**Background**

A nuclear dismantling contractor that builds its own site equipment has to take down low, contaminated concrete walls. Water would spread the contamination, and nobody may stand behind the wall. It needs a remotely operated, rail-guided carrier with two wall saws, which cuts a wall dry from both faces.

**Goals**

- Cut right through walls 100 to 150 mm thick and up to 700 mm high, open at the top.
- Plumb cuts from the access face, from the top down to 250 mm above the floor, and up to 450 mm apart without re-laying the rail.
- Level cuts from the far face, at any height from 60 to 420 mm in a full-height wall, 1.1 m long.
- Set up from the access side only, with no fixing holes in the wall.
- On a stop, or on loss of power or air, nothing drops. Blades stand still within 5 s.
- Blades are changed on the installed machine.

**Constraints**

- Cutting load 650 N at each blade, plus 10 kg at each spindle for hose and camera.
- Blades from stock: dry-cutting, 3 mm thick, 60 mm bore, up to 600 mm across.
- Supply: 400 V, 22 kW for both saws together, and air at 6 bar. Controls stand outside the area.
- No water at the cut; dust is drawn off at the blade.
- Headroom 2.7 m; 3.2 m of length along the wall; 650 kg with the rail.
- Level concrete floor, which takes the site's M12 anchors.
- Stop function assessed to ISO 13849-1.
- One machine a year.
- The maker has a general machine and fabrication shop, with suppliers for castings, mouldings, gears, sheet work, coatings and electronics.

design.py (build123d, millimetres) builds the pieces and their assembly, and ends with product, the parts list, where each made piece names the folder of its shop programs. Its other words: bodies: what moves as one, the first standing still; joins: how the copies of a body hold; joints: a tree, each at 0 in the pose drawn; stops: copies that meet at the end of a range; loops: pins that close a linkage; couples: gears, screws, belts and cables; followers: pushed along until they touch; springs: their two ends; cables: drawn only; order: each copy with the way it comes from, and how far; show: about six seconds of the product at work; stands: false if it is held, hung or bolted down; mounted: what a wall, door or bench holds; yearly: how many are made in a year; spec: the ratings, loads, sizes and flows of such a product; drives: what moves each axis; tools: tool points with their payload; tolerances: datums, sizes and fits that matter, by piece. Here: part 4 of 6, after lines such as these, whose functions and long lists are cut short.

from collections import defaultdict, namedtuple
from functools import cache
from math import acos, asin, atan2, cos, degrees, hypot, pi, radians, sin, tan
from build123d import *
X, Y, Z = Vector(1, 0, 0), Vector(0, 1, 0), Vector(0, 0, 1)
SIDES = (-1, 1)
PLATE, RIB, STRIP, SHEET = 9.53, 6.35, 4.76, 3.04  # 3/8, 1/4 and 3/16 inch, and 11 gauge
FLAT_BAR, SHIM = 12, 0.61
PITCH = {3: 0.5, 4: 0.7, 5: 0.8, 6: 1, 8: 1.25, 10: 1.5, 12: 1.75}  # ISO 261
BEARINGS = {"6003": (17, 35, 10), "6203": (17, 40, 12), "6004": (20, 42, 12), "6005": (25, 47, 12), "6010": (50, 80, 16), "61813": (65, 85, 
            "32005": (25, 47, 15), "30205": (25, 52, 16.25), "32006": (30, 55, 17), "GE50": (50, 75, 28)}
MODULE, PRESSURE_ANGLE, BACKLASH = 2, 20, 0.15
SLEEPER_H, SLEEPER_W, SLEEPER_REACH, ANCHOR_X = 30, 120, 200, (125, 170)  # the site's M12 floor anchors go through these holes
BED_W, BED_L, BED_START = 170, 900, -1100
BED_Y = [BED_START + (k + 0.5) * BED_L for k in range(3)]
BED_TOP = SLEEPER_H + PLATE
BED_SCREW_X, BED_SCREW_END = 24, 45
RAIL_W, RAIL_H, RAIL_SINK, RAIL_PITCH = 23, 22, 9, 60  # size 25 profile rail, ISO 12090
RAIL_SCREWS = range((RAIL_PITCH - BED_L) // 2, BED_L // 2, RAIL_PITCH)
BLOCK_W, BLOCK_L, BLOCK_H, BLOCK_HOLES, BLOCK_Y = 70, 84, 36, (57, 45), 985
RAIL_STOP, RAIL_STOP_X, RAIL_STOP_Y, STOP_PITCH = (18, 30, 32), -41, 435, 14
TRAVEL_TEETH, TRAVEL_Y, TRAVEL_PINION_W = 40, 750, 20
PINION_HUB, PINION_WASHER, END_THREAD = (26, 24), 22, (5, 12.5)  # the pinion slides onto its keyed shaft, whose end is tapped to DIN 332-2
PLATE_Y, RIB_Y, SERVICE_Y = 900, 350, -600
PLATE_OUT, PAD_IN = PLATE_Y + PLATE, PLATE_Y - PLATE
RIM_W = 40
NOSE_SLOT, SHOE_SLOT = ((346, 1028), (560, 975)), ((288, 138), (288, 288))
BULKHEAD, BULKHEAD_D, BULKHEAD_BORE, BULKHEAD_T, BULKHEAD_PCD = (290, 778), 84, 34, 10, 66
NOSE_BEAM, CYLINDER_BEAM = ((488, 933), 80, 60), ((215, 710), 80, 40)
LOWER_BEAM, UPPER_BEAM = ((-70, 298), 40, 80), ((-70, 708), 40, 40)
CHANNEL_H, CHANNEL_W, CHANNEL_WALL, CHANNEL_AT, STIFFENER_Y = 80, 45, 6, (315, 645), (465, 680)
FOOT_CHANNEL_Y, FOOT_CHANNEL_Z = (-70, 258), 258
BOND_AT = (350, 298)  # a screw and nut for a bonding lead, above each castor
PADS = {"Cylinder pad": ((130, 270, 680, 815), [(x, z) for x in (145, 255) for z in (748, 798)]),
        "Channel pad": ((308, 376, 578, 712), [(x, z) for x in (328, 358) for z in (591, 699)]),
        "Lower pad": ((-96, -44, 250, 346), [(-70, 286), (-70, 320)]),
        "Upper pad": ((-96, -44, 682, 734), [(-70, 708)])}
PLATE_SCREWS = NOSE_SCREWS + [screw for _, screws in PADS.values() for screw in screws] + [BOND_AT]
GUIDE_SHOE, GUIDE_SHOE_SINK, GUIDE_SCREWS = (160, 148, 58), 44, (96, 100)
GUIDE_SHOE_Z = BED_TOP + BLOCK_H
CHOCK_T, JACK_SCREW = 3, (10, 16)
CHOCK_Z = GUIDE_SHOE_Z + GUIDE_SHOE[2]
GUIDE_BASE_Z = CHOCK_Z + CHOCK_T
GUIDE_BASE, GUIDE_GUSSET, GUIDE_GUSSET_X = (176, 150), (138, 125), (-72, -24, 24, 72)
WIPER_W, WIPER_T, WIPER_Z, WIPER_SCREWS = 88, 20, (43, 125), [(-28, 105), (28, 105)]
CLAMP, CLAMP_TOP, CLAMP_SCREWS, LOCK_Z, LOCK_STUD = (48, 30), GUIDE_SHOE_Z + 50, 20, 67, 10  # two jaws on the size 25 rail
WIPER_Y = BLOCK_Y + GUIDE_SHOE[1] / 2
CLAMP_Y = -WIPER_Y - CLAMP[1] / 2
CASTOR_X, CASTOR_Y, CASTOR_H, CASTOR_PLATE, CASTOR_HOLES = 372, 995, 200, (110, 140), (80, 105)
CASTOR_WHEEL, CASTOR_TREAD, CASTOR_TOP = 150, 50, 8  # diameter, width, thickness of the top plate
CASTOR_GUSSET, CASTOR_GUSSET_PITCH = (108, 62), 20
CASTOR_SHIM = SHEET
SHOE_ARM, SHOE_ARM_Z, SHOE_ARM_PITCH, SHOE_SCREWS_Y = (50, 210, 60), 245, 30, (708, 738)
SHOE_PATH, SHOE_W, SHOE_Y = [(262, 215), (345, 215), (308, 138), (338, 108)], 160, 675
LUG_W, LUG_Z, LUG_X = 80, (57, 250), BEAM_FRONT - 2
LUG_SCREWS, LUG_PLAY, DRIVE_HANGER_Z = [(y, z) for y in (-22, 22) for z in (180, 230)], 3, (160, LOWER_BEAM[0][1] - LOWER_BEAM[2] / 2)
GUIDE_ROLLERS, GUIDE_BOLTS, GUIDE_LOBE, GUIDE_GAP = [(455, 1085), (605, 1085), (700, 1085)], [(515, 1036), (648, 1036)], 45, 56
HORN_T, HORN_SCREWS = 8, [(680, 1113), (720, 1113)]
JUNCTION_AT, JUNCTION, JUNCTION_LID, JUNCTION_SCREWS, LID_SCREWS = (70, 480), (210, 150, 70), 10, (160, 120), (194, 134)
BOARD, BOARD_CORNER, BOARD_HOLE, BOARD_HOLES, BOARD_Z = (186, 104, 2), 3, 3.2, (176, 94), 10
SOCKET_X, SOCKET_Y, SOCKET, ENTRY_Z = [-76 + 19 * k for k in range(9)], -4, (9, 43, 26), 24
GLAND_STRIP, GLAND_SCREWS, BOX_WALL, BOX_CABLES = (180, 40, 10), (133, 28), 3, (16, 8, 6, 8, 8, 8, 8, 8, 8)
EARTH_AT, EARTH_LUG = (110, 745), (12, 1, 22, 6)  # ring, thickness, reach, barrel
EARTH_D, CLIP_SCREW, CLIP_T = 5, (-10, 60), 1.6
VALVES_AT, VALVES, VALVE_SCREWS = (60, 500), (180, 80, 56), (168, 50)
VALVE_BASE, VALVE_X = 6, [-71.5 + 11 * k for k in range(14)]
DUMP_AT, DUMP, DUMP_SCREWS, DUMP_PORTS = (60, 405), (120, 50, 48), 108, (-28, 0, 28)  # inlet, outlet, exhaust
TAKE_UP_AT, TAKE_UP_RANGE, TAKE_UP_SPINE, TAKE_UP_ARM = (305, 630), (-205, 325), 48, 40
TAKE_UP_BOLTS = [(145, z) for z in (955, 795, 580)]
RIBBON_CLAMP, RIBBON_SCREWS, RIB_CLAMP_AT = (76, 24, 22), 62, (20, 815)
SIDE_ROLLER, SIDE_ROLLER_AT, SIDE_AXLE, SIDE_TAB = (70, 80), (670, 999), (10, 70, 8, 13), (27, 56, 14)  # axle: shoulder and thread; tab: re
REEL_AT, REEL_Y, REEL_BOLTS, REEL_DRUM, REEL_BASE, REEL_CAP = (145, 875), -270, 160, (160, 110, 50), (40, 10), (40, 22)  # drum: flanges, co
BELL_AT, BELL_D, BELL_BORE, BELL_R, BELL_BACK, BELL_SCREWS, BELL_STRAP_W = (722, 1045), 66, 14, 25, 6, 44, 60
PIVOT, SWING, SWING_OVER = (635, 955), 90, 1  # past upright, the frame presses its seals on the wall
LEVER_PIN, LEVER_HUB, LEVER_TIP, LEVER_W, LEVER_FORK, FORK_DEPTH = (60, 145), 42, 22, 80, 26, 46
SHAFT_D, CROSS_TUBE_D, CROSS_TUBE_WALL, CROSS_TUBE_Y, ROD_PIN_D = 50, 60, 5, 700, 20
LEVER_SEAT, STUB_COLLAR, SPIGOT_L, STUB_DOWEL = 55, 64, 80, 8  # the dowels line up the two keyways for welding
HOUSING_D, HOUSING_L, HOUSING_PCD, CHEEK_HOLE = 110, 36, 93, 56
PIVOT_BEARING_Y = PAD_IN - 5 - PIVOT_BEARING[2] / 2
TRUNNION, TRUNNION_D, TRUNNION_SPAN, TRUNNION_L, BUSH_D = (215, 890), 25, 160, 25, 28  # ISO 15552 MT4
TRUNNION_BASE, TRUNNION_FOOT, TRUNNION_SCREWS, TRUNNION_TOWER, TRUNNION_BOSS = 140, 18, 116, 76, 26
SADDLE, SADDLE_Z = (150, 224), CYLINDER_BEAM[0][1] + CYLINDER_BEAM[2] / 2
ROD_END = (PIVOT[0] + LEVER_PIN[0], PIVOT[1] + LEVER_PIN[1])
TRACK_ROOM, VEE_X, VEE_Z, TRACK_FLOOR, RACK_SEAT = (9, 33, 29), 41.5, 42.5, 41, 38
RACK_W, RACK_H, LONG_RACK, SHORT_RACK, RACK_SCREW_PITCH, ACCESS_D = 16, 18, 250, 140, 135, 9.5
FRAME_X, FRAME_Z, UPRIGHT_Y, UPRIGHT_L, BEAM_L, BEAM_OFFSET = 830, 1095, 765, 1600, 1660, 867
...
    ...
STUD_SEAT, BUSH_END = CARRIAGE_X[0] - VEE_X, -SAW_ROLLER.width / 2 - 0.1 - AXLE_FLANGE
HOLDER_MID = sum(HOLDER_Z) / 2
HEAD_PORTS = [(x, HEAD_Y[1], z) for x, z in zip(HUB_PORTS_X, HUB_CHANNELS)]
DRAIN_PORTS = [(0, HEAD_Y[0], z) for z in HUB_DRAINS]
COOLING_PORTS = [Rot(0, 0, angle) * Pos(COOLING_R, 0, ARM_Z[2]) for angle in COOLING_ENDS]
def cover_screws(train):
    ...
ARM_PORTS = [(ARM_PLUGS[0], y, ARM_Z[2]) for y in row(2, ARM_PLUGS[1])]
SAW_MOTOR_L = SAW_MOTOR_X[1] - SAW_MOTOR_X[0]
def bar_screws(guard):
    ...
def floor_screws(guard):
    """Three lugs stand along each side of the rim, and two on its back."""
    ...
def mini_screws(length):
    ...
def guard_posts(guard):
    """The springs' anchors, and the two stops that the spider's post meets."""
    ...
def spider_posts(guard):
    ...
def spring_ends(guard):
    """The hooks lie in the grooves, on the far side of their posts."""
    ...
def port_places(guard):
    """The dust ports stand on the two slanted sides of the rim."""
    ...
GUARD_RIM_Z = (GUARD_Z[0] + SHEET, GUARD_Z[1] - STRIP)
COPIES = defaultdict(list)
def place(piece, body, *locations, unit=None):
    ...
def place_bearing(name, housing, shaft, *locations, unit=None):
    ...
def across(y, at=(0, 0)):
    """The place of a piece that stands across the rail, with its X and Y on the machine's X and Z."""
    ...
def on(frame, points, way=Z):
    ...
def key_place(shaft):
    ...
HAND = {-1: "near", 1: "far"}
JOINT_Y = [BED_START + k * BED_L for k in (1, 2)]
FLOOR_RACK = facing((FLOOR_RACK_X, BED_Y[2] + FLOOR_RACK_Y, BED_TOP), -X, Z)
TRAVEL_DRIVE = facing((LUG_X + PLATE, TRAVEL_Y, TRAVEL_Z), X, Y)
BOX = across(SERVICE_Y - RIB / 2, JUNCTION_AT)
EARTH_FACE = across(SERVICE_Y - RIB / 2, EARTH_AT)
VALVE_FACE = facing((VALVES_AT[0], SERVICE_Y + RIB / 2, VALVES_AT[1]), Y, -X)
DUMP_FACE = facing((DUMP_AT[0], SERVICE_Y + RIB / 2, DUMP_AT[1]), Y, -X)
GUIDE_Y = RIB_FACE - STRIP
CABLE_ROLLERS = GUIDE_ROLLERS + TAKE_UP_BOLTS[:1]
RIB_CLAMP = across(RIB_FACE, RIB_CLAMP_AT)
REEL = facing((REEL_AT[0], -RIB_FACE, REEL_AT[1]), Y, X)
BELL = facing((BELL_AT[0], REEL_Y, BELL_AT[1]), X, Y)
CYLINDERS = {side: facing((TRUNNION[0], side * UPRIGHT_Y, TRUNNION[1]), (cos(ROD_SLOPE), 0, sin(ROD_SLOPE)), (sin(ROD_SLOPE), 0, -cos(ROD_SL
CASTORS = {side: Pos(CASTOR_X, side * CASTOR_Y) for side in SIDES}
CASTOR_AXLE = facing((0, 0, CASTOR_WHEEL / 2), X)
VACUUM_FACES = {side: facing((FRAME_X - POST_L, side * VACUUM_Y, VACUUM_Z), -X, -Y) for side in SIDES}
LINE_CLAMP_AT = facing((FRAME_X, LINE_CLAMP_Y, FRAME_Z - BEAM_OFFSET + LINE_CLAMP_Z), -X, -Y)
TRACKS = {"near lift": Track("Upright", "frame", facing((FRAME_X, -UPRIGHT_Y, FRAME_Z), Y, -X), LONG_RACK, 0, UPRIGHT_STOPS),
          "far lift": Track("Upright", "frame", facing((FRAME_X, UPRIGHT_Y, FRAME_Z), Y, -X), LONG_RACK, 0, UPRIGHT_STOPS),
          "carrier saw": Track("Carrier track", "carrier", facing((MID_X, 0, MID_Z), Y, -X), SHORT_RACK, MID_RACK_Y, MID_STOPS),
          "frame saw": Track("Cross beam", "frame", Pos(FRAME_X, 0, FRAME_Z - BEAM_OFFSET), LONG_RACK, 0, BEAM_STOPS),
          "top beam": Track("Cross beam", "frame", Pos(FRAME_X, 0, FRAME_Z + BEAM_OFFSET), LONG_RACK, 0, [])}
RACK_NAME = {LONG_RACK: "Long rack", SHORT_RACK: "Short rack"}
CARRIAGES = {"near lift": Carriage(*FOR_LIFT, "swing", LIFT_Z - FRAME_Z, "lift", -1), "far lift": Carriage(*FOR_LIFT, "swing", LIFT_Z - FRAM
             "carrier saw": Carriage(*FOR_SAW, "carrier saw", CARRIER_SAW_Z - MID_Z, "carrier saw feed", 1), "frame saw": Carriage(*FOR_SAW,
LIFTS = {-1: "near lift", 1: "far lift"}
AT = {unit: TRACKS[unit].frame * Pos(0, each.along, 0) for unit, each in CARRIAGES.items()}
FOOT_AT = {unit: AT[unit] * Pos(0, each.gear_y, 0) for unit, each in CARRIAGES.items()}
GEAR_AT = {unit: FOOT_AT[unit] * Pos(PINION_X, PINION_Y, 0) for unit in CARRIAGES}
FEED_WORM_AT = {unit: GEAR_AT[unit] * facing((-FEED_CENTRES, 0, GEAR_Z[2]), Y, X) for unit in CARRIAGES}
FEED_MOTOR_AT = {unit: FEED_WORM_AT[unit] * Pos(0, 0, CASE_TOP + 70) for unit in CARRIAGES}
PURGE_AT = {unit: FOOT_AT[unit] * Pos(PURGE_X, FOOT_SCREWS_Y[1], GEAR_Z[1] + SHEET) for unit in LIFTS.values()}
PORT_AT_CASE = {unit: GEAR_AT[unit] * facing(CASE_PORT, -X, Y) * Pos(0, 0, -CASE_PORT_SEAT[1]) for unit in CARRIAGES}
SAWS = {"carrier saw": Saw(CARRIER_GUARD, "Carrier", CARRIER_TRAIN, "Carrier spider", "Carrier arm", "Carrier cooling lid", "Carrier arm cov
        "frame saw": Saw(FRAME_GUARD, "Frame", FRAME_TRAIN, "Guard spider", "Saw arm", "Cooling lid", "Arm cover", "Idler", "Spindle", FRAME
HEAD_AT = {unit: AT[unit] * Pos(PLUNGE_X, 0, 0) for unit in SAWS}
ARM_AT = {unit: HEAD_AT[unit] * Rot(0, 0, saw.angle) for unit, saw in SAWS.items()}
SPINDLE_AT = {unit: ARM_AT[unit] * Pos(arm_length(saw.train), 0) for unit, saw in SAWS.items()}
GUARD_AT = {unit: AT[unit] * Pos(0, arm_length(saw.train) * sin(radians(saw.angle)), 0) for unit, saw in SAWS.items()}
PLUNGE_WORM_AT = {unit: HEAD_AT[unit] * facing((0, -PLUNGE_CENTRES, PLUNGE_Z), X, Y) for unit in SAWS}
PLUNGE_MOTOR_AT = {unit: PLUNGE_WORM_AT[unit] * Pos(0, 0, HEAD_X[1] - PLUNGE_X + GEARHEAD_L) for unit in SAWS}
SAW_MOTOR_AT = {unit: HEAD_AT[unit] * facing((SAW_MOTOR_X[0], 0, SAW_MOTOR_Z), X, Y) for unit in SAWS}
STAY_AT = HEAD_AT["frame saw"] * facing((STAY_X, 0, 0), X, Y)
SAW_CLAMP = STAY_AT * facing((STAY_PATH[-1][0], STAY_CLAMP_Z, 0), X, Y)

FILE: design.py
def place_rail():
    place("Sleeper", "rail", *[Pos(0, y) for y in JOINT_Y])
    place("End sleeper", "rail", *[Pos(0, y) for y in row(2, 3 * BED_L - 2 * BED_SCREW_END, BED_Y[1])])
    for k, y in enumerate(BED_Y):
        place("Bed plate", "rail", Pos(0, y, SLEEPER_H), unit=k)
        place("Bed screw", "rail", *on(Pos(0, y, SLEEPER_H), BED_SCREWS))
        place("Rail screw", "rail", *[Pos(0, y + at, BED_TOP + RAIL_H - RAIL_SINK) for at in RAIL_SCREWS])
    for y in BED_Y[1:]:
        place("Rail stop", "rail", Pos(RAIL_STOP_X, y + RAIL_STOP_Y, BED_TOP))
        place("Rail stop screw", "rail", *[Pos(RAIL_STOP_X, at, BED_TOP + RAIL_STOP[2]) for at in row(2, STOP_PITCH, y + RAIL_STOP_Y)])
    place("Short rack", "rail", FLOOR_RACK, unit="floor")
    place("Floor rack screw", "rail", *on(FLOOR_RACK, [(-PLATE, y, 0) for y in rack_screws(SHORT_RACK)], -X))
    place("Profile rail", "rail", Pos(0, BED_Y[1], BED_TOP))

def place_carrier_end(side):
    def here(piece, *locations, body="carrier"):
        place(piece, body, *locations, unit=side)

    def outside(points, y):
        return spots([(x, side * y, z) for x, z, *_ in points], side * Y)

    def shelf_at(x, z):
        return facing((x, side * PLATE_OUT, z), Z, side * X)

    def gussets_at(xs, z):
        return [facing((x, side * PLATE_OUT, z), side * X, side * Y) for x in xs]

    guide = facing((0, side * BLOCK_Y, 0), Z, side * X)
    here("Ball block", guide * Pos(0, 0, BED_TOP))
    here("Guide shoe", guide * Pos(0, 0, GUIDE_SHOE_Z))
    here("Block screw", *on(guide, grid(*BLOCK_HOLES, CHOCK_Z - GUIDE_SHOE_SINK)))
    here("Guide chock", guide * Pos(0, 0, CHOCK_Z + CHOCK_T / 2))
    here("Jack screw", guide * Pos(0, 0, CHOCK_Z + JACK_SCREW[1]))
    here("Guide screw", *on(guide, grid(*GUIDE_SCREWS, GUIDE_BASE_Z + PLATE)))
    here("End plate", across(side * (PLATE_Y + PLATE / 2)))
    here("Top rim", across(side * (PLATE_Y + RIM_W / 2)))
    here("Front rim", across(side * (PLATE_Y + RIM_W / 2)))
    here("End plate screw", *outside(PLATE_SCREWS, PLATE_OUT))
    here("Bond nut", facing((BOND_AT[0], side * PLATE_Y, BOND_AT[1]), -side * Y))
    here("Guide base", shelf_at(0, GUIDE_BASE_Z + PLATE / 2))
    here("Guide gusset", *gussets_at(GUIDE_GUSSET_X, GUIDE_BASE_Z + PLATE))
    here("Castor base", shelf_at(CASTOR_X, CASTOR_H + CASTOR_SHIM + FLAT_BAR / 2))
    here("Castor gusset", *gussets_at(row(3, CASTOR_GUSSET_PITCH, CASTOR_X), CASTOR_H + CASTOR_SHIM + FLAT_BAR))
    here("Castor shim", CASTORS[side] * Pos(0, 0, CASTOR_H + CASTOR_SHIM / 2))
    here("Castor fork", CASTORS[side])
    here("Castor wheel", CASTORS[side] * CASTOR_AXLE, body=f"{HAND[side]} castor wheel")
    here("Castor screw", *on(CASTORS[side], grid(*CASTOR_HOLES, CASTOR_H - CASTOR_TOP), -Z))
    shoe_x = SHOE_SLOT[0][0]
    here("Shoe arm", facing((shoe_x, side * PLATE_Y, SHOE_ARM_Z), Z, side * X))
    here("Shoe arm screw", *outside([(shoe_x, z) for z in row(2, SHOE_ARM_PITCH, SHOE_ARM_Z)], PLATE_OUT))
    here("Wall shoe", across(side * SHOE_Y))
    here("Wall shoe screw", *[Pos(shoe_x, side * y, SHOE_ARM_Z + SHOE_ARM[2] / 2) for y in SHOE_SCREWS_Y])
    here("Wall shoe nut", *spots([(shoe_x, side * y, SHOE_PATH[0][1] - STRIP) for y in SHOE_SCREWS_Y], -Z))
    for piece in (*PADS, f"{HAND[side].title()} cheek"):
        here(piece, across(side * (PLATE_Y - PLATE / 2)))
    here("Rib", across(side * RIB_Y))
    bulkhead = facing((BULKHEAD[0], side * (RIB_Y + RIB / 2), BULKHEAD[1]), side * Y, X)
    here("Bulkhead", bulkhead)
    here("Bulkhead screw", *on(bulkhead, ring(BULKHEAD_PCD, 6, BULKHEAD_T)))
    here("Cylinder beam", across(side * BAY_Y, CYLINDER_BEAM[0]))
    here("Front channel", across(side * BAY_Y, CHANNEL_AT))
    here("Stiffener", *[across(side * y, CHANNEL_AT) for y in STIFFENER_Y])
    here("Saddle", Pos(TRUNNION[0], side * UPRIGHT_Y, SADDLE_Z + FLAT_BAR / 2))


def place_carrier_middle():
    for piece, beam in (("Nose beam", NOSE_BEAM), ("Lower beam", LOWER_BEAM), ("Upper beam", UPPER_BEAM)):
        place(piece, "carrier", across(0, beam[0]))
    place("Strut", "carrier", STRUT_AT)
    place("Brace", "carrier", BRACE_AT)
    place("Foot channel", "carrier", across(0, (MID_X, FOOT_CHANNEL_Z)))
    place("Service rib", "carrier", across(SERVICE_Y))
    place("Track pad", "carrier", Pos(NOSE_BEAM[0][0], 0, NOSE_TOP + FLAT_BAR / 2))
    place("Track hanger", "carrier", across(0, (MID_X, NOSE_TOP + FLAT_BAR)))
    place("Hanger screw", "carrier", *[Pos(x, y, NOSE_TOP + FLAT_BAR + HANGER_BASE) for x in HANGER_SCREWS_X for y in row(2, BACK_SCREWS)])
    place("Track top screw", "carrier", *spots([(MID_X + HANGER_WALL, y, z) for z in MID_SCREWS_Z[:2] for y in row(2, BACK_SCREWS)], X))
    place("Track foot screw", "carrier", *spots([(MID_X + CHANNEL_WALL, y, z) for z in MID_SCREWS_Z[2:] for y in row(2, BACK_SCREWS)], X))
    place("Wiper block", "carrier", across(WIPER_Y + WIPER_T / 2))
    place("Wiper screw", "carrier", *spots([(x, WIPER_Y + WIPER_T, z) for x, z in WIPER_SCREWS], Y))
    place("Clamp bracket", "carrier", across(CLAMP_Y))
    place("Bracket screw", "carrier", *spots([(x, CLAMP_Y - CLAMP[1] / 2, z) for x, z in WIPER_SCREWS], -Y))
    place("Rail clamp", "carrier", Pos(0, CLAMP_Y, BED_TOP))
    place("Clamp screw", "carrier", *[Pos(x, CLAMP_Y, CLAMP_TOP) for x in row(2, CLAMP_SCREWS)])
    place("Lock lever", "carrier", facing((CLAMP[0] / 2, CLAMP_Y, LOCK_Z), X, Z))
    pinion = TRAVEL_DRIVE * Rot(0, 0, degrees((FLOOR_RACK.position.Y - TRAVEL_Y) / (MODULE * TRAVEL_TEETH / 2)))
    place("Drive lug", "carrier", TRAVEL_DRIVE * Pos(0, 0, -PLATE / 2))
    place("Drive hanger", "carrier", facing((LUG_X - PLATE / 2, TRAVEL_Y, 0), X, Y))
    place("Lug screw", "carrier", *on(TRAVEL_DRIVE, [(y, z - TRAVEL_Z, 0) for y, z in LUG_SCREWS]))
    place("Travel gearhead", "carrier", TRAVEL_DRIVE)
    place("Travel servo", "carrier", TRAVEL_DRIVE * Pos(0, 0, GEARHEAD_L))
    place("Travel drive screw", "carrier", *on(TRAVEL_DRIVE, grid(SERVO_SCREWS, SERVO_SCREWS, SERVO_FLANGE[1])))
    place("Travel output", "travel pinion", pinion)
    pinion_face = pinion * Pos(0, 0, 0.5 - SERVO_PILOT - PINION_HUB[1])
    place("Travel pinion", "travel pinion", pinion_face)
    place("Pinion washer", "travel pinion", pinion_face * Pos(0, 0, -SHEET / 2))
    place("Pinion screw", "travel pinion", *on(pinion_face, [(0, 0, -SHEET)], -Z))
    place("Junction box", "carrier", BOX)
    place("Junction screw", "carrier", *on(BOX, grid(*JUNCTION_SCREWS, BOX_WALL)))
    place("Distribution board", "carrier", BOX * Pos(0, 0, BOARD_Z))
    place("Board screw", "carrier", *on(BOX, grid(*BOARD_HOLES, BOARD_Z + BOARD[2])))
    place("Bus plug", "carrier", *[BOX * Pos(x, SOCKET_Y, BOARD_Z + BOARD[2]) for x in SOCKET_X])
    place("Junction lid", "carrier", BOX * Pos(0, 0, JUNCTION[2]))
    place("Lid screw", "carrier", *on(BOX, grid(*LID_SCREWS, JUNCTION[2] + JUNCTION_LID)))
    place("Cable glands", "carrier", BOX * facing((0, JUNCTION[1] / 2, ENTRY_Z), Y, X))
    place("Gland screw", "carrier", *on(BOX * Pos(0, GLAND_STRIP[2], 0), GLAND_HOLES, Y))
    place("Gland nut", "carrier", *on(BOX * Pos(0, -BOX_WALL, 0), GLAND_HOLES, -Y))
    place("Earth lug", "carrier", EARTH_FACE)
    place("Earth screw", "carrier", EARTH_FACE * Pos(0, 0, EARTH_LUG[1]))
    place("Earth clip", "carrier", EARTH_FACE)
    place("Clip screw", "carrier", EARTH_FACE * Pos(*CLIP_SCREW, CLIP_T))
    place("Window grommet", "carrier", across(SERVICE_Y))
    place("Valve terminal", "carrier", VALVE_FACE)
    place("Valve screw", "carrier", *on(VALVE_FACE, grid(*VALVE_SCREWS, VALVE_BASE)), *on(DUMP_FACE, [(x, 0, VALVE_BASE) for x in row(2, DUMP_SCREWS)]))
    place("Dump valve", "carrier", DUMP_FACE)


def place_cable_guides():
    """Two units: the rollers on the far rib's nose, and the take-up behind them."""
    near = GUIDE_Y - GUIDE_GAP - STRIP
    for unit, plate, rollers, bolts in (("nose", "Guide plate", GUIDE_ROLLERS, GUIDE_BOLTS), ("take-up", "Take-up plate", [], TAKE_UP_BOLTS)):
        place(plate, "carrier", across(GUIDE_Y + STRIP / 2), across(near + STRIP / 2))
        place("Guide sleeve", "carrier", *[across(GUIDE_Y, at) for at in rollers + bolts], unit=unit)
        place("Roller bolt", "carrier", *[across(near, at) for at in rollers])
        place("Guide bolt", "carrier", *[across(near, at) for at in bolts], unit=unit)
        place("Guide nut", "carrier", *spots([(x, RIB_Y + side * RIB / 2, z) for side, points in zip(SIDES, (rollers, bolts)) for x, z in points], Y), unit=unit)
    for k, at in enumerate(CABLE_ROLLERS, 1):
        place("Guide roller", f"guide roller {k}", across(GUIDE_Y, at), unit="nose" if at in GUIDE_ROLLERS else "take-up")
    place("Cable horn", "carrier", across(GUIDE_Y + STRIP + HORN_T / 2))
    place("Horn screw", "carrier", *spots([(x, GUIDE_Y + STRIP + HORN_T, z) for x, z in HORN_SCREWS], Y))
    for piece in ("Take-up weight", "Take-up axle"):
        place(piece, "take-up", across(GUIDE_Y, TAKE_UP_AT))
    for side, face in zip(SIDES, (near, RIB_Y + RIB / 2)):
        at = Vector(SIDE_ROLLER_AT[0], face + side * SIDE_TAB[0], SIDE_ROLLER_AT[1])
        place("Side tab", "carrier", facing(at - X * PLATE / 2, side * X, side * Y), unit=side)
        place("Side roller", f"{HAND[side]} side roller", facing(at, X))
        place("Side axle", "carrier", facing(at, X))
    for unit, body, clamp, piece in (("rib", "carrier", RIB_CLAMP, "Ribbon screw"), ("frame saw", "frame saw", SAW_CLAMP, "Ribbon bolt")):
        place("Ribbon clamp", body, clamp, unit=unit)
        place(piece, body, *on(clamp, [(x, 0, RIBBON_CLAMP[2]) for x in row(2, RIBBON_SCREWS)]))
    place("Ribbon nut", "frame saw", *on(SAW_CLAMP, [(x, 0, -STRIP) for x in row(2, RIBBON_SCREWS)], -Z))
    place("Cable stay", "frame saw", STAY_AT)
    place("Stay screw", "frame saw", *on(STAY_AT, [(STAY_PATH[0][0] - STRIP, z, 0) for z in STAY_SCREWS], -X))
    place("Reel base", "carrier", REEL)
    place("Reel drum", "reel drum", REEL * Pos(0, 0, REEL_RISE))
    place("Reel screw", "carrier", *on(REEL, [(0, y, -RIB) for y in row(2, REEL_BOLTS)], -Z))
    place("Bell strap", "carrier", Pos(0, 0, GUIDE_BOLTS[0][1]))
    place("Strap screw", "carrier", *spots([(x, STRIP - RIB_FACE, z) for x, z in GUIDE_BOLTS], Y))
    place("Guide nut", "carrier", *spots([(x, -RIB_FACE - RIB, z) for x, z in GUIDE_BOLTS], -Y), unit="bell")
    place("Bell-mouth", "carrier", BELL)
    place("Bell screw", "carrier", *on(BELL, [(x, 0, -STRIP) for x in row(2, BELL_SCREWS)], -Z))


def place_swing(side):
    def here(piece, body, *locations):
        place(piece, body, *locations, unit=side)

    shaft, y = facing((PIVOT[0], 0, PIVOT[1]), side * Y, X), side * UPRIGHT_Y
    housing = facing((PIVOT[0], side * PAD_IN, PIVOT[1]), -side * Y, X)
    here("Pivot stub", "swing", shaft * Pos(0, 0, CROSS_TUBE_Y))
    here("Stub dowel", "swing", shaft * facing((-CROSS_TUBE_D / 2, 0, CROSS_TUBE_Y - SPIGOT_L / 2), X))
    here("Pivot key", "swing", shaft * Pos(0, 0, CROSS_TUBE_Y) * key_place("pivot_stub"))
    here("Swing lever", "swing", across(y, PIVOT))
    here("Pivot sleeve", "swing", shaft)
    here("Pivot ball", "swing", across(side * PIVOT_BEARING_Y, PIVOT))
    here("Rod pin", "swing", across(y + LEVER_W / 2, ROD_END))
    here("Pivot race", "carrier", across(side * PIVOT_BEARING_Y, PIVOT))
    here("Pivot housing", "carrier", housing)
    here("Housing screw", "carrier", *on(housing, ring(HOUSING_PCD, 4, -PLATE, start=45), -Z))
    for piece in ("Trunnion block", "Trunnion bush"):
        here(piece, "carrier", *[across(at, TRUNNION) for at in row(2, 2 * TRUNNION_Y, y)])
    here("Trunnion screw", "carrier", *spots(grid(TRUNNION_SCREWS, 2 * TRUNNION_Y, SADDLE_Z + FLAT_BAR + TRUNNION_FOOT, (TRUNNION[0], y))))
    here("Cylinder barrel", f"{HAND[side]} barrel", CYLINDERS[side])
    here("Cylinder rod", f"{HAND[side]} rod", CYLINDERS[side])


def place_track(unit):
    piece, body, frame, count, middle, stops = TRACKS[unit]
    place(piece, body, frame, unit=unit)
    place(RACK_NAME[count], body, frame * Pos(RACK_SEAT, middle, 0), unit=unit)
    place("Rack screw", body, *on(frame, [(TRACK_ROOM[1], y, 0) for y in rack_screws(count, middle)], -X), unit=unit)
    for stop in stops:
        place("Track stop", body, frame * Pos(TRACK_FLOOR, stop, STOP_Z), unit=unit)
        place("Track stop screw", body, *on(frame, [(TRACK_FLOOR + TRACK_STOP[0] - STOP_SINK, y, STOP_Z) for y in row(2, STOP_PITCH, stop)], X), unit=unit)


def place_frame_side(side):
    def here(piece, *locations):
        place(piece, "frame", *locations, unit=side)

    upright, face = TRACKS[LIFTS[side]].frame, VACUUM_FACES[side]
    for end in (upright * Rot(180, 0, 0), upright):
        end = end * Pos(0, UPRIGHT_L / 2, 0)
        here("Corner connector", end)
        here("Plug screw", *on(end, [(0, -y, 0) for y in PLUG_SCREWS], -X))
        here("Plug dowel", end * Pos(DOWEL_X, -PLUG_DOWEL, -32.5))
        here("Beam screw", *on(end, [(CONNECTOR_T - CONNECTOR_SINK, y, z) for y, z in CONNECTOR_SCREWS], X))
    here("Vacuum plate", face)
    here("Vacuum seal", face * Pos(0, 0, VACUUM[2] - SEAL_GROOVE))
    here("Vacuum post", *on(face, VACUUM_SCREWS, -Z))
    here("Post nut", *on(face * Pos(0, 0, -POST_L), VACUUM_SCREWS))
    here("Bonded seal", *on(face * Pos(0, 0, VACUUM[2] - VACUUM_SINK), VACUUM_SCREWS))
    here("Vacuum plate screw", *on(face * Pos(0, 0, VACUUM[2] - VACUUM_SINK + 1), VACUUM_SCREWS))
    here("Ejector", ejector_place(side))
    here("Ejector seal", ejector_place(side) * Pos(0, 0, -O_RING_SEAT[1] / 2))
    here("Ejector screw", *on(ejector_place(side), [(x, 0, EJECTOR[2]) for x in row(2, EJECTOR_SCREWS)]))


def ejector_place(side):
    return VACUUM_FACES[side] * facing((0, EJECTOR_AT, 0), -Z, -side * X)


def place_carriage(unit):
    def here(piece, on_body, *locations):
        place(piece, on_body, *locations, unit=unit)

    (piece, roller, (stud, wheel, lock), gear_y, body, along, _, _), frame, foot, gear = CARRIAGES[unit], AT[unit], FOOT_AT[unit], GEAR_AT[unit]
    turn = degrees((along + gear_y + PINION_Y - TRACKS[unit].middle) % (pi * MODULE) / PINION_R)
    shaft, screw = gear * Rot(0, 0, turn), FEED_WORM_AT[unit] * Rot(0, 0, FEED_WORM[2] * turn)
    pinion, worm_body, flange = f"{unit} pinion", f"{unit} worm", FEED_WORM_AT[unit] * Pos(0, 0, CASE_TOP)
    here(piece, body, frame)
    here("Carriage screw", body, *on(frame, [(CARRIAGE_X[0] + MOUNT_SINK, y, z) for y, z in MOUNT_SCREWS], -X))
    for k, axle in enumerate(on(frame, roller_places(roller), X), 1):
        here(stud, body, axle)
        here(lock, body, axle * (facing((0, 0, BUSH_END), -Z) if roller == SAW_ROLLER else Pos(0, 0, CARRIAGE_X[1] - VEE_X)))
        here(wheel, f"{unit} roller {k}", axle)
    here("Gear foot", body, gear)
    here("Foot dowel", body, foot * Pos(FOOT_X, FOOT_DOWEL_Y, GEAR_Z[0] - FOOT_DOWEL[1] / 2))
    here("Gear case", body, gear)
    here("Purge fitting" if unit in PURGE_AT else "Case plug", body, PORT_AT_CASE[unit])
    here("Case screw", body, *on(gear, grid(*CASE_SCREWS, GEAR_Z[0] + CASE_SINK), -Z))
    here("Foot screw", body, *on(foot, [(FOOT_X, y, GEAR_Z[1] + SHEET * (unit in PURGE_AT and k < 2)) for k, y in enumerate(FOOT_SCREWS_Y)]))
    here("Pinion shaft", pinion, shaft)
    here("Shaft spacer", pinion, shaft)
    here("Feed wheel", pinion, shaft)
    here("Feed key", pinion, shaft * key_place("pinion_shaft"))
    place_bearing("Pinion bearing", body, pinion, gear * Pos(0, 0, 72), unit=unit)
    place_bearing("Wheel bearing", body, pinion, gear * Pos(0, 0, 150), unit=unit)
    here("Feed worm", worm_body, screw)
    place_bearing("Worm bearing", body, worm_body, FEED_WORM_AT[unit] * Pos(0, 0, -40), unit=unit)
    place_bearing("Input bearing", body, worm_body, FEED_WORM_AT[unit] * Pos(0, 0, 68), unit=unit)
    here("Case cap", body, FEED_WORM_AT[unit] * Pos(0, 0, -CASE[1] / 2))
    here("Feed gearhead", body, flange)
    here("Feed output", worm_body, screw * Pos(0, 0, CASE_TOP))
    here("Feed servo", body, FEED_MOTOR_AT[unit])
    here("Feed motor screw", body, *on(flange, ring(FEED_PCD, 4, FEED_FLANGE[1])))
    if unit in PURGE_AT:
        here("Purge strap", body, foot * Pos(0, 0, GEAR_Z[1] + SHEET / 2))
        here("Purge regulator", body, PURGE_AT[unit])
        here("Purge screw", body, *on(PURGE_AT[unit], [(x, 0, -SHEET) for x in row(2, PURGE_SCREWS)], -Z))


def place_saw(unit):
    def here(piece, body, *locations):
        place(piece, f"{unit} {body}".strip(), *locations, unit=unit)

    def bearing(name, housing, shaft, *locations):
        place_bearing(name, f"{unit} {housing}".strip(), f"{unit} {shaft}".strip(), *locations, unit=unit)

    saw, head, arm, nose, motor = SAWS[unit], HEAD_AT[unit], ARM_AT[unit], SPINDLE_AT[unit], SAW_MOTOR_AT[unit]
    bore, front = PLUNGE_WORM_AT[unit], Pos(0, 0, HEAD_X[1] - PLUNGE_X)
    screw = bore * Rot(0, 0, -PLUNGE_WORM[2] * saw.angle)
    here("Saw head", "", head)
    here("Bearing sleeve", "", head)
    here("Sleeve dowel", "", *[head * Pos(*point, GEARBOX_Z - SLEEVE_DOWEL[1]) for point in SLEEVE_DOWELS])
    here("Coolant fitting", "", *on(head, HEAD_PORTS, Y), *on(head, DRAIN_PORTS[:1], -Y))
    here("Leak bottle", "", head * facing(DRAIN_PORTS[1], -Y, X))
    here("Hub seal", "", *[head * Pos(0, 0, z) for z in HUB_SEALS])
    here("Head cap", "", bore * Pos(0, 0, HEAD_X[0] - PLUNGE_X))
    here("Worm shim", "", bore * Pos(0, 0, WORM_END - SHIM))
    here("Plunge gearhead", "", bore * front)
    here("Plunge servo", "", PLUNGE_MOTOR_AT[unit])
    here("Plunge motor screw", "", *on(bore * front, grid(SERVO_SCREWS, SERVO_SCREWS, SERVO_FLANGE[1])))
    here("Plunge worm", "plunge worm", screw)
    here("Plunge output", "plunge worm", screw * front)
    bearing("Plunge bearing", "", "plunge worm", bore * Pos(0, 0, -60))
    bearing("Thrust bearing", "", "plunge worm", bore * Pos(0, 0, WORM_SHOULDER))
    for piece in ("Plunge hub", "Plunge wheel", saw.arm, saw.cover):
        here(piece, "arm", arm)
    here("Hub key", "arm", arm * key_place("plunge_hub"))
    here("Lock nut", "arm", arm * Pos(0, 0, HUB_BEARINGS_Z[1] + BEARINGS["6010"][2]))
    here("Coolant seal", "arm", *[arm * port * Pos(0, 0, FACE_RING_SEAT[1] / 2) for port in COOLING_PORTS])
    here(saw.lid, "arm", arm * Pos(0, 0, ARM_Z[2] - SHEET / 2))
    here("Case plug", "arm", *on(arm * Pos(0, 0, -CASE_PORT_SEAT[1]), ARM_PORTS))
    bearing("Hub bearing", "", "arm", *[head * Pos(0, 0, z) for z in HUB_BEARINGS_Z])
    here("Hub screw", "arm", *on(arm, ring(HUB_PCD, 6, ARM_Z[1] + HUB_SINK, start=30), -Z))
    here("Cover screw", "arm", *on(arm, [(*point, ARM_Z[0] - COVER_T) for point in cover_screws(saw.train)], -Z))
    here("Shaft seal", "arm", nose * Pos(0, 0, BOSS_Z))
    here("Spindle shim", "arm", nose * Pos(0, 0, LIP_Z - BEARINGS["32006"][2] - SHIM))
    here("Drive shaft", "drive shaft", arm)
    here("Drive key", "drive shaft", arm * key_place("drive_shaft"))
    here("Gearbox sleeve", "drive shaft", arm)
    bearing("Drive bearing", "arm", "drive shaft", *[arm * Pos(0, 0, z) for z in (ARM_Z[1], LIP_Z - BEARINGS["6004"][2])])
    for k, x in enumerate(idler_places(saw.train), 1):
        here("Idler pin", "arm", arm * Pos(x, 0))
        here(saw.idler, f"idler {k}", arm * Pos(x, 0) * Rot(0, 0, k % 2 * 180 / saw.train.idler))
        bearing("Idler bearing", f"idler {k}", "arm", arm * Pos(x, 0, GEAR_FACE[0]))
    for piece in (saw.spindle, "Inner flange", "Outer flange"):
        here(piece, "spindle", nose)
    here("Spindle key", "spindle", nose * key_place("spindle"))
    here(f"{saw.name} blade", "spindle", nose * Pos(0, 0, BLADE_Z))
    here("Blade bolt", "spindle", *on(nose, [(0, 0, TURNED["outer_flange"][0][0][1])], -Z))
    bearing("Spindle bearing", "arm", "spindle", nose * Pos(0, 0, ARM_Z[1]))
    bearing("Blade bearing", "arm", "spindle", nose * Pos(0, 0, LIP_Z - BEARINGS["32006"][2]))
    here("Saw gearbox", "", head)
    here("Gearbox screw", "", *on(head, grid(GEARBOX_SCREWS, GEARBOX_SCREWS, GEARBOX_Z + GEARBOX_FLANGE[1])))
    here("Saw motor", "", motor)
    here("Motor handle", "", motor * Pos(0, 0, SAW_MOTOR_L + RIB / 2))
    here("Handle screw", "", *on(motor, grid(HANDLE_SCREWS, HANDLE_SCREWS, SAW_MOTOR_L + RIB)))

def place_guard(unit):
    def here(piece, body, *locations):
        place(piece, f"{unit} {body}".strip(), *locations, unit=unit)

    def railed(piece, body, frame, length):
        here(piece, body, frame)
        here(f"{name} rail screw", body, *on(frame, [(0, y, MINI_RAIL[2] - MINI_SINK) for y in mini_screws(length)]))

    (guard, name, *_), hood, (low, top) = SAWS[unit], GUARD_AT[unit], GUARD_Z
    slide = AT[unit] * Pos(guard["rail"][0], 0, SPIDER_Z + STRIP)
    here(f"{name} holder", "", AT[unit])
    here("Holder screw", "", *on(AT[unit], [(HEAD_X[1] + HOLDER_FOOT[0], y, HOLDER_MID) for y in row(2, HOLDER_SCREWS)], X))
    here("Mini block", "", slide)
    here("Mini block screw", "", *on(slide, grid(MINI_HOLES, MINI_HOLES, MINI_BLOCK[2] + 16)))
    here(SAWS[unit].spider, "spider", hood * Pos(0, 0, SPIDER_Z + STRIP / 2))
    railed("Mini rail", "spider", hood * Pos(*guard["rail"], SPIDER_Z + STRIP), MINI_RAIL[1])
    for x, y in guard["runners"]:
        railed("Guard rail", "guard", hood * Pos(x, y, top) * Rot(0, 0, 90), RUNNER_L)
        here("Guard block", "spider", hood * Pos(guard["blocks"], y, top) * Rot(0, 0, 90))
        here("Guard block screw", "spider", *on(hood, grid(MINI_HOLES, MINI_HOLES, SPIDER_Z + STRIP, (guard["blocks"], y))))
    standing, hanging = guard_posts(guard), spider_posts(guard)
    if guard is CARRIER_GUARD:
        here("Long spring post", "guard", hood * Pos(*standing.pop(0), top))
        here("Medium spring post", "spider", hood * Pos(*hanging.pop(0), SPIDER_Z + STRIP))
    here("Spring post", "guard", *on(hood, [(*point, top) for point in standing]))
    here("Spring post", "spider", *on(hood, [(*point, SPIDER_Z) for point in hanging], -Z))
    here(f"{name} spring", "spider", *[hood * facing(start, end - start, (end - start).cross(Z)) for start, end in spring_ends(guard)])
    here(f"{name} guard top", "guard", hood * Pos(0, 0, top - STRIP / 2))
    here(f"{name} guard floor", "guard", hood * Pos(0, 0, low + SHEET / 2))
    here("Floor screw", "guard", *on(hood, [(*point, low) for point in floor_screws(guard)], -Z))
    here("Guard lug", "guard", *on(hood, [(*point, GUARD_RIM_Z[0] + GUARD_LUG[2] / 2) for point in floor_screws(guard)]))
    here(f"{name} guard rim", "guard", hood)
    here(f"{name} slot bar", "guard", hood * Pos(0, 0, top + BAR_T / 2))
    here("Bar screw", "guard", *on(hood, [(*point, top + BAR_T) for point in bar_screws(guard)]))
    here("Dust port", "guard", *[hood * port for port in port_places(guard)])
    for y in row(2, 2 * guard["half"] + GUARD_SHOE[1]):
        here("Guard shoe", "guard", hood * Pos(guard["mouth"], y, low + guard["shoes"]))
        here("Shoe pad", "guard", hood * facing((guard["mouth"] - SHOE_PAD_T / 2, y, low + guard["shoes"] + GUARD_SHOE[2] / 2), X, Z))


place_rail()
place_carrier_middle()
place_cable_guides()
place("Cross tube", "swing", across(0, PIVOT))
place("Line clamp", "frame", LINE_CLAMP_AT)
place("Line clamp screw", "frame", *on(LINE_CLAMP_AT, [(x, 0, LINE_CLAMP[2]) for x in row(2, LINE_CLAMP_SCREWS)]))
place("Sight plug", "frame saw guard", GUARD_AT["frame saw"] * Pos(*SIGHT_AT, GUARD_Z[1]), unit="frame saw")
place("Dust baffle", "carrier saw guard", GUARD_AT["carrier saw"] * Pos(*BAFFLE_AT, GUARD_RIM_Z[0] + BAFFLE[2] / 2), unit="carrier saw")
place("Baffle screw", "carrier saw guard", *on(GUARD_AT["carrier saw"], [(*point, GUARD_Z[0]) for point in BAFFLE_SCREWS], -Z), unit="carrier saw")
FOLLOWER_AT = SPINDLE_AT["carrier saw"] * Pos(0, 0, FOLLOWER_Z)
place_bearing("Guard roller", "carrier saw guard roller", "carrier saw arm", FOLLOWER_AT, unit="carrier saw")
for each in TRACKS:
    place_track(each)
for each in SIDES:
    place_carrier_end(each)
    place_swing(each)
    place_frame_side(each)
for each in CARRIAGES:
    place_carriage(each)
for each in SAWS:
    place_saw(each)
    place_guard(each)


def placed(piece, shape):
    return [copy.location * shape for copy in COPIES[piece]]


# ======== Materials, finishes and bought units
STAINLESS, CHROME_STEEL, STEEL, C45, GEAR_STEEL = "stainless steel 304", "stainless steel 420", "mild steel S235", "steel C45", "case-hardening steel 16MnCr5"
ALUMINIUM, SHEET_ALLOY, BRONZE, ACETAL = "aluminium 6061-T6", "aluminium 5052-H32", "phosphor bronze", "acetal (POM)"
BRUSHED, BLASTED, BRIGHT, BLACKENED, YELLOW_ZINC = "stainless steel", "#77777a stainless steel", "steel", "blackened steel", "#8f8860 zinc steel"
NATURAL, GOLD, PALE, GREY, BLACK = "aluminium", "#c6ba88 anodised aluminium", "#d2cdb4 anodised aluminium", "#aaa7a0 anodised aluminium", "#1e1e20 anodised aluminium"
FLOOR_GUIDE = "profile rail guide size 25, 2700 long, with two sealed flange blocks"
RAIL_CLAMP = "hand clamp for size 25 profile rail, two floating jaws, holds 1200 N"
GUARD_GUIDE = "miniature rail guide MGN15H, 400 long"
GUARD_RUNNER = "miniature rail guide MGN15H, 300 long"
CASTOR = "heavy-duty fixed castor 150 x 50, 200 high, cast polyurethane on an iron hub, 600 kg rolling"
TRACK_ROLLER = "vee track roller 34 x 16 on a sealed double-row angular contact bearing, 0.9 kN axial, eccentric bush for M8"
HEAVY_ROLLER = "vee track roller 60 x 22 on a sealed double-row angular contact bearing, 4 kN axial, eccentric stud M12"
TRAVEL_MOTOR = "servo gearmotor 48 V 200 W with driver, brake and absolute encoder, planetary 100:1"
FEED_MOTOR = "servo gearmotor 48 V 150 W with driver, brake and absolute encoder, planetary 7:1"
PLUNGE_MOTOR = "servo gearmotor 48 V 150 W with driver, brake and absolute encoder, planetary 64:1"
SAW_DRIVE = "high-frequency saw motor 400 V 11 kW 18000 rpm with thermal protector and bevel planetary gearbox 6:1, both liquid cooled"
CYLINDER = "air cylinder ISO 15552 125 x 230 with trunnion, spring rod lock and position transducer; rod end to order M20 x 1.5, with rod eye ISO 8139 of 20 bore"
PIVOT_JOINT = "spherical plain bearing GE 50 ES-2RS"
TAPER_BEARING = "taper roller bearing 32005"
ENCLOSURE = "die-cast enclosure 210 x 150 x 80, IP66"
SPRING_REEL = "spring reel for 1.5 m of 10 mm hybrid line, pull 15 N, with a rotary union for air and slip rings for 24 V"


def thread(male, size, start, end, pitch=None, at=(0, 0)):
    return {"male": male, "d": size, "pitch": pitch or PITCH[size], "from": [*at, start], "to": [*at, end]}


def tapped_holes(size, mouths, depth):
    return [thread(False, size, z, z - depth, at=(x, y)) for x, y, z in mouths]


def made(folder, material, finish, **more):
    return {"folder": folder, "material": material, "finish": finish, **more}


def bought(name, finish, grams=None, threads=None, **more):
    return {key: value for key, value in {"bought": name, "finish": finish, "grams": grams, "threads": threads, **more}.items() if value}


PIECES = {
    "End plate": made("end_plate", STAINLESS, BRUSHED),
    "Top rim": made("top_rim", STAINLESS, BRUSHED),
    "Front rim": made("front_rim", STAINLESS, BRUSHED),
    "Guide gusset": made("guide_gusset", STAINLESS, BRUSHED),
    "Castor gusset": made("castor_gusset", STAINLESS, BRUSHED),
    "Guide base": made("guide_base", STAINLESS, BRUSHED),
    "Castor base": made("castor_base", STAINLESS, BRUSHED),
    "Castor shim": made("castor_shim", STAINLESS, BRUSHED),
    "Wall shoe": made("wall_shoe", STAINLESS, BRUSHED),
    "Nose beam": made("nose_beam", STAINLESS, BRUSHED),
    "Lower beam": made("lower_beam", STAINLESS, BRUSHED),
    "Upper beam": made("upper_beam", STAINLESS, BRUSHED),
    "Cylinder beam": made("cylinder_beam", STAINLESS, BRUSHED),
    "Strut": made("strut", STAINLESS, BRUSHED),
    "Brace": made("brace", STAINLESS, BRUSHED),
    "Front channel": made("front_channel", STAINLESS, BRUSHED),
    "Foot channel": made("foot_channel", STAINLESS, BRUSHED),
    "Stiffener": made("stiffener", STAINLESS, BRUSHED),
    "Cylinder pad": made("cylinder_pad", STAINLESS, BRUSHED),
    "Channel pad": made("channel_pad", STAINLESS, BRUSHED),
    "Lower pad": made("lower_pad", STAINLESS, BRUSHED),
    "Upper pad": made("upper_pad", STAINLESS, BRUSHED),
    "Near cheek": made("near_cheek", STAINLESS, BRUSHED),
    "Far cheek": made("far_cheek", STAINLESS, BRUSHED),
    "Saddle": made("saddle", STAINLESS, BRUSHED),
    "Track pad": made("track_pad", STAINLESS, BRUSHED),
    "Drive lug": made("drive_lug", STAINLESS, BRUSHED),
    "Drive hanger": made("drive_hanger", STAINLESS, BRUSHED),
    "Pinion washer": made("pinion_washer", STAINLESS, BRUSHED),
    "Guide sleeve": made("guide_sleeve", STAINLESS, BRUSHED),
    "Cross tube": made("cross_tube", STAINLESS, BRUSHED),
    "Pivot stub": made("pivot_stub", STAINLESS, BRUSHED),
    "Vacuum post": made("vacuum_post", STAINLESS, BRUSHED, threads=[thread(True, *POST_STUD)]),
    "Rib": made("rib", STAINLESS, BLASTED),
    "Service rib": made("service_rib", STAINLESS, BLASTED),
    "Guide plate": made("guide_plate", STAINLESS, BLASTED),
    "Take-up plate": made("take_up_plate", STAINLESS, BLASTED),
    "Side tab": made("side_tab", STAINLESS, BLASTED),
    "Bell strap": made("bell_strap", STAINLESS, BLASTED),
    "Cable stay": made("cable_stay", STAINLESS, BLASTED),
    "Guard spider": made("guard_spider", STAINLESS, BLASTED),
    "Carrier spider": made("carrier_spider", STAINLESS, BLASTED),
    "Frame spring": made("frame_spring", "spring steel", BLACKENED),
    "Carrier spring": made("carrier_spring", "spring steel", BLACKENED),
    "Worm shim": made("worm_shim", STAINLESS, BRUSHED),
    "Spindle shim": made("spindle_shim", STAINLESS, BRUSHED),
    "Bed plate": made("bed_plate", STEEL, YELLOW_ZINC),
    "Sleeper": made("sleeper", STEEL, BLACKENED),
    "End sleeper": made("end_sleeper", STEEL, BLACKENED),
    "Rail stop": made("rail_stop", STEEL, BLACKENED),
    "Track stop": made("track_stop", STEEL, BLACKENED),
    "Long rack": made("long_rack", CHROME_STEEL, BRUSHED),
    "Short rack": made("short_rack", CHROME_STEEL, BRUSHED),
    "Pivot housing": made("pivot_housing", C45, YELLOW_ZINC),
    "Shaft spacer": made("shaft_spacer", C45, BRIGHT),
    "Inner flange": made("inner_flange", C45, BRIGHT),
    "Outer flange": made("outer_flange", C45, BRIGHT),
    "Idler pin": made("idler_pin", C45, BRIGHT),
    "Plunge hub": made("plunge_hub", CHROME_STEEL, BRUSHED, threads=[thread(True, HUB_THREAD[0], *HUB_THREAD[2:], HUB_THREAD[1])]),
    "Travel pinion": made("travel_pinion", GEAR_STEEL, BRIGHT),
    "Pinion shaft": made("pinion_shaft", GEAR_STEEL, BRIGHT),
    "Feed worm": made("feed_worm", GEAR_STEEL, BRIGHT),
    "Plunge worm": made("plunge_worm", GEAR_STEEL, BRIGHT),
    "Drive shaft": made("drive_shaft", GEAR_STEEL, BRIGHT),
    "Idler": made("idler", GEAR_STEEL, BRIGHT),
    "Spindle": made("spindle", GEAR_STEEL, BRIGHT),
    "Carrier idler": made("carrier_idler", GEAR_STEEL, BRIGHT),
    "Carrier spindle": made("carrier_spindle", GEAR_STEEL, BRIGHT),
    "Pivot sleeve": made("pivot_sleeve", BRONZE, "bronze"),
    "Take-up axle": made("take_up_axle", BRONZE, "bronze"),
    "Wiper block": made("wiper_block", ALUMINIUM, NATURAL),
    "Clamp bracket": made("clamp_bracket", ALUMINIUM, NATURAL),
    "Shoe arm": made("shoe_arm", ALUMINIUM, NATURAL),
    "Bulkhead": made("bulkhead", ALUMINIUM, NATURAL),
    "Track hanger": made("track_hanger", ALUMINIUM, NATURAL),
    "Swing lever": made("swing_lever", ALUMINIUM, NATURAL),
    "Trunnion block": made("trunnion_block", ALUMINIUM, NATURAL),
    "Corner connector": made("corner_connector", ALUMINIUM, NATURAL),
    "Gear foot": made("gear_foot", ALUMINIUM, NATURAL),
    "Saw head": made("saw_head", ALUMINIUM, NATURAL),
    "Bearing sleeve": made("bearing_sleeve", ALUMINIUM, NATURAL),
    "Guide shoe": made("guide_shoe", ALUMINIUM, BLACK),
    "Carriage": made("carriage", ALUMINIUM, BLACK),
    "Lift carriage": made("lift_carriage", ALUMINIUM, BLACK),
    "Purge strap": made("purge_strap", ALUMINIUM, BLACK),
    "Motor handle": made("motor_handle", ALUMINIUM, BLACK),
    "Take-up weight": made("take_up_weight", ALUMINIUM, BLACK),
    "Vacuum plate": made("vacuum_plate", ALUMINIUM, PALE),
    "Gear case": made("gear_case", ALUMINIUM, PALE),
    "Saw arm": made("saw_arm", ALUMINIUM, PALE),
    "Arm cover": made("arm_cover", ALUMINIUM, PALE),
    "Carrier arm": made("carrier_arm", ALUMINIUM, PALE),
    "Carrier arm cover": made("carrier_arm_cover", ALUMINIUM, PALE),
    "Cooling lid": made("cooling_lid", ALUMINIUM, PALE),
    "Carrier cooling lid": made("carrier_cooling_lid", ALUMINIUM, PALE),
    "Guard shoe": made("guard_shoe", ALUMINIUM, PALE),
    "Guard lug": made("guard_lug", ALUMINIUM, PALE),
    "Dust baffle": made("dust_baffle", ALUMINIUM, PALE),
    "Dust port": made("dust_port", ALUMINIUM, PALE),
    "Frame holder": made("frame_holder", ALUMINIUM, BLACK),
    "Carrier holder": made("carrier_holder", ALUMINIUM, BLACK),
    "Upright": made("upright", ALUMINIUM, GOLD),
    "Cross beam": made("cross_beam", ALUMINIUM, GOLD),
    "Carrier track": made("carrier_track", ALUMINIUM, GOLD),
    "Frame guard top": made("frame_guard_top", SHEET_ALLOY, PALE),
    "Frame guard floor": made("frame_guard_floor", SHEET_ALLOY, PALE),
    "Frame guard rim": made("frame_guard_rim", SHEET_ALLOY, PALE),
    "Carrier guard top": made("carrier_guard_top", SHEET_ALLOY, GREY),
    "Carrier guard floor": made("carrier_guard_floor", SHEET_ALLOY, GREY),
    "Carrier guard rim": made("carrier_guard_rim", SHEET_ALLOY, GREY),
    "Frame slot bar": made("frame_slot_bar", ACETAL, "#2c4a9a plastic"),
    "Carrier slot bar": made("carrier_slot_bar", ACETAL, "#2c4a9a plastic"),
    "Cable horn": made("cable_horn", ACETAL, "black plastic"),
    "Guide roller": made("guide_roller", ACETAL, "#8c8a80 plastic"),
    "Side roller": made("side_roller", ACETAL, "#8c8a80 plastic"),
    "Bell-mouth": made("bell_mouth", ACETAL, "#8c8a80 plastic"),
    "Vacuum seal": made("vacuum_seal", "foam", "#d8d6c4 plastic"),
    "Shoe pad": made("shoe_pad", "rubber EPDM", "black rubber"),
    "Distribution board": made("distribution_board", "FR4", "green plastic"),
    "Rail screw": {"bought": "ISO4762 M6x20"},
    "Rail stop screw": {"bought": "ISO4762 M6x40"},
    "Floor rack screw": {"bought": "ISO4762 M5x16"},
    "Block screw": {"bought": "ISO4762 M8x25"},
    "Guide screw": {"bought": "ISO4762 M8x25"},
    "Wiper screw": {"bought": "ISO4762 M6x30"},
    "Bracket screw": {"bought": "ISO4762 M6x40"},
    "Clamp screw": {"bought": "ISO4762 M6x60"},
    "End plate screw": {"bought": "ISO4762 M8x20"},
    "Castor screw": {"bought": "ISO4762 M10x25"},
    "Shoe arm screw": {"bought": "ISO4762 M10x30"},
    "Wall shoe screw": {"bought": "ISO4762 M6x70"},
    "Bulkhead screw": {"bought": "ISO4762 M5x16"},
    "Hanger screw": {"bought": "ISO4762 M8x30"},
    "Track top screw": {"bought": "ISO4762 M6x45"},
    "Track foot screw": {"bought": "ISO4762 M6x16"},
    "Travel drive screw": {"bought": "ISO4762 M5x16"},
    "Pinion screw": {"bought": "ISO4762 M5x12"},
    "Lug screw": {"bought": "ISO4762 M8x20"},
    "Guide bolt": {"bought": "ISO4762 M8x80"},
    "Roller bolt": {"bought": "ISO4762 M8x75"},
    "Ribbon screw": {"bought": "ISO4762 M5x30"},
    "Ribbon bolt": {"bought": "ISO4762 M5x35"},
    "Stay screw": {"bought": "ISO4762 M6x16"},
    "Reel screw": {"bought": "ISO4762 M8x16"},
    "Strap screw": {"bought": "ISO4762 M8x20"},
    "Bell screw": {"bought": "ISO4762 M5x16"},
    "Earth screw": {"bought": "ISO4762 M6x8"},
    "Clip screw": {"bought": "ISO4762 M5x8"},
    "Horn screw": {"bought": "ISO4762 M4x12"},
    "Junction screw": {"bought": "ISO4762 M5x8"},
    "Board screw": {"bought": "ISO4762 M3x8"},
    "Lid screw": {"bought": "ISO4762 M4x20"},
    "Gland screw": {"bought": "ISO4762 M4x16"},
    "Valve screw": {"bought": "ISO4762 M5x12"},
    "Trunnion screw": {"bought": "ISO4762 M10x30"},
    "Rack screw": {"bought": "ISO4762 M5x12"},
    "Track stop screw": {"bought": "ISO4762 M5x25"},
    "Beam screw": {"bought": "ISO4762 M6x35"},
    "Vacuum plate screw": {"bought": "ISO4762 M6x20"},
    "Ejector screw": {"bought": "ISO4762 M4x40"},
    "Line clamp screw": {"bought": "ISO4762 M6x30"},
    "Carriage screw": {"bought": "ISO4762 M8x25"},
    "Roller screw": {"bought": "ISO4762 M8x45"},
    "Case screw": {"bought": "ISO4762 M5x40"},
    "Foot screw": {"bought": "ISO4762 M8x60"},
    "Feed motor screw": {"bought": "ISO4762 M4x20"},
    "Purge screw": {"bought": "ISO4762 M4x10"},
    "Plunge motor screw": {"bought": "ISO4762 M5x16"},
    "Hub screw": {"bought": "ISO4762 M8x20"},
    "Gearbox screw": {"bought": "ISO4762 M8x30"},
    "Handle screw": {"bought": "ISO4762 M5x16"},
    "Holder screw": {"bought": "ISO4762 M6x25"},
    "Mini block screw": {"bought": "ISO4762 M3x20"},
    "Guard block screw": {"bought": "ISO4762 M3x8"},
    "Frame rail screw": {"bought": "ISO4762 M3x10"},
    "Carrier rail screw": {"bought": "ISO4762 M3x10"},
    "Bed screw": {"bought": "ISO10642 M8x20"},
    "Housing screw": {"bought": "ISO10642 M8x25"},
    "Cover screw": {"bought": "ISO10642 M5x25"},
    "Plug screw": {"bought": "ISO10642 M6x20"},
    "Floor screw": {"bought": "ISO10642 M4x12"},
    "Bar screw": {"bought": "ISO7380 M4x10"},
    "Baffle screw": {"bought": "ISO7380 M5x12"},
    "Blade bolt": {"bought": "ISO4017 M12x25"},
    "Jack screw": {"bought": "ISO4026 M10x16"},
    "Wall shoe nut": {"bought": "ISO4032 M6"},
    "Guide nut": {"bought": "ISO4032 M8"},
    "Bond nut": {"bought": "ISO4032 M8"},
    "Gland nut": {"bought": "ISO4032 M4"},
    "Ribbon nut": {"bought": "ISO4032 M5"},
    "Post nut": {"bought": "ISO4032 M10"},
    "Lift nut": {"bought": "ISO7040 M12"},
    "Foot dowel": {"bought": "ISO2338 10x30"},
    "Ejector seal": {"bought": "ORING 7x1.5"},
    "Hub seal": {"bought": "ORING 100x2"},
    "Coolant seal": {"bought": "ORING 5x1.5"},
    "Rod pin": {"bought": "ISO2338 20x80"},
    "Plug dowel": {"bought": "ISO2338 8x65"},
    "Stub dowel": {"bought": "ISO2338 8x60"},
    "Sleeve dowel": {"bought": "ISO2338 6x16"},
    "Pivot key": bought("parallel key DIN 6885 A 16x10x63", BRIGHT),
    "Feed key": bought("parallel key DIN 6885 A 6x6x16", BRIGHT),
    "Hub key": bought("parallel key DIN 6885 A 14x9x36", BRIGHT),
    "Drive key": bought("parallel key DIN 6885 A 6x6x22", BRIGHT),
    "Spindle key": bought("parallel key DIN 6885 A 8x7x18", BRIGHT),
    "Feed wheel": bought("throated worm wheel CuSn12, module 2, 32 teeth, single start right hand, bore 20 with keyway", "bronze", material=BRONZE),
    "Plunge wheel": bought("throated worm wheel CuSn12, module 3, 40 teeth, single start right hand, bore 50 with keyway", "bronze", material=BRONZE),
    "Pinion bearing inner ring": bought("ball bearing 6005-2RS", BRIGHT, 25),
    "Pinion bearing outer ring": bought("ball bearing 6005-2RS", BRIGHT, 55),
    "Wheel bearing inner ring": bought("ball bearing 6003-2RS", BRIGHT, 12),
    "Wheel bearing outer ring": bought("ball bearing 6003-2RS", BRIGHT, 27),
    "Worm bearing inner ring": bought("ball bearing 6003-2RS", BRIGHT, 12),
    "Worm bearing outer ring": bought("ball bearing 6003-2RS", BRIGHT, 27),
    "Input bearing inner ring": bought("ball bearing 6203-2RS", BRIGHT, 20),
    "Input bearing outer ring": bought("ball bearing 6203-2RS", BRIGHT, 45),
    "Drive bearing inner ring": bought("ball bearing 6004-2RS C3", BRIGHT, 21),
    "Drive bearing outer ring": bought("ball bearing 6004-2RS C3", BRIGHT, 48),
    "Idler bearing inner ring": bought("cylindrical roller bearing NUP 303 C3", BRIGHT, 42),
    "Idler bearing outer ring": bought("cylindrical roller bearing NUP 303 C3", BRIGHT, 83),
    "Hub bearing inner ring": bought("ball bearing 6010-2RS", BRIGHT, 90),
    "Hub bearing outer ring": bought("ball bearing 6010-2RS", BRIGHT, 170),
    "Plunge bearing inner ring": bought(TAPER_BEARING, BRIGHT, 45),
    "Plunge bearing outer ring": bought(TAPER_BEARING, BRIGHT, 65),
    "Thrust bearing inner ring": bought("taper roller bearing 30205", BRIGHT, 60),
    "Thrust bearing outer ring": bought("taper roller bearing 30205", BRIGHT, 90),
    "Spindle bearing inner ring": bought(TAPER_BEARING, BRIGHT, 45),
    "Spindle bearing outer ring": bought(TAPER_BEARING, BRIGHT, 65),
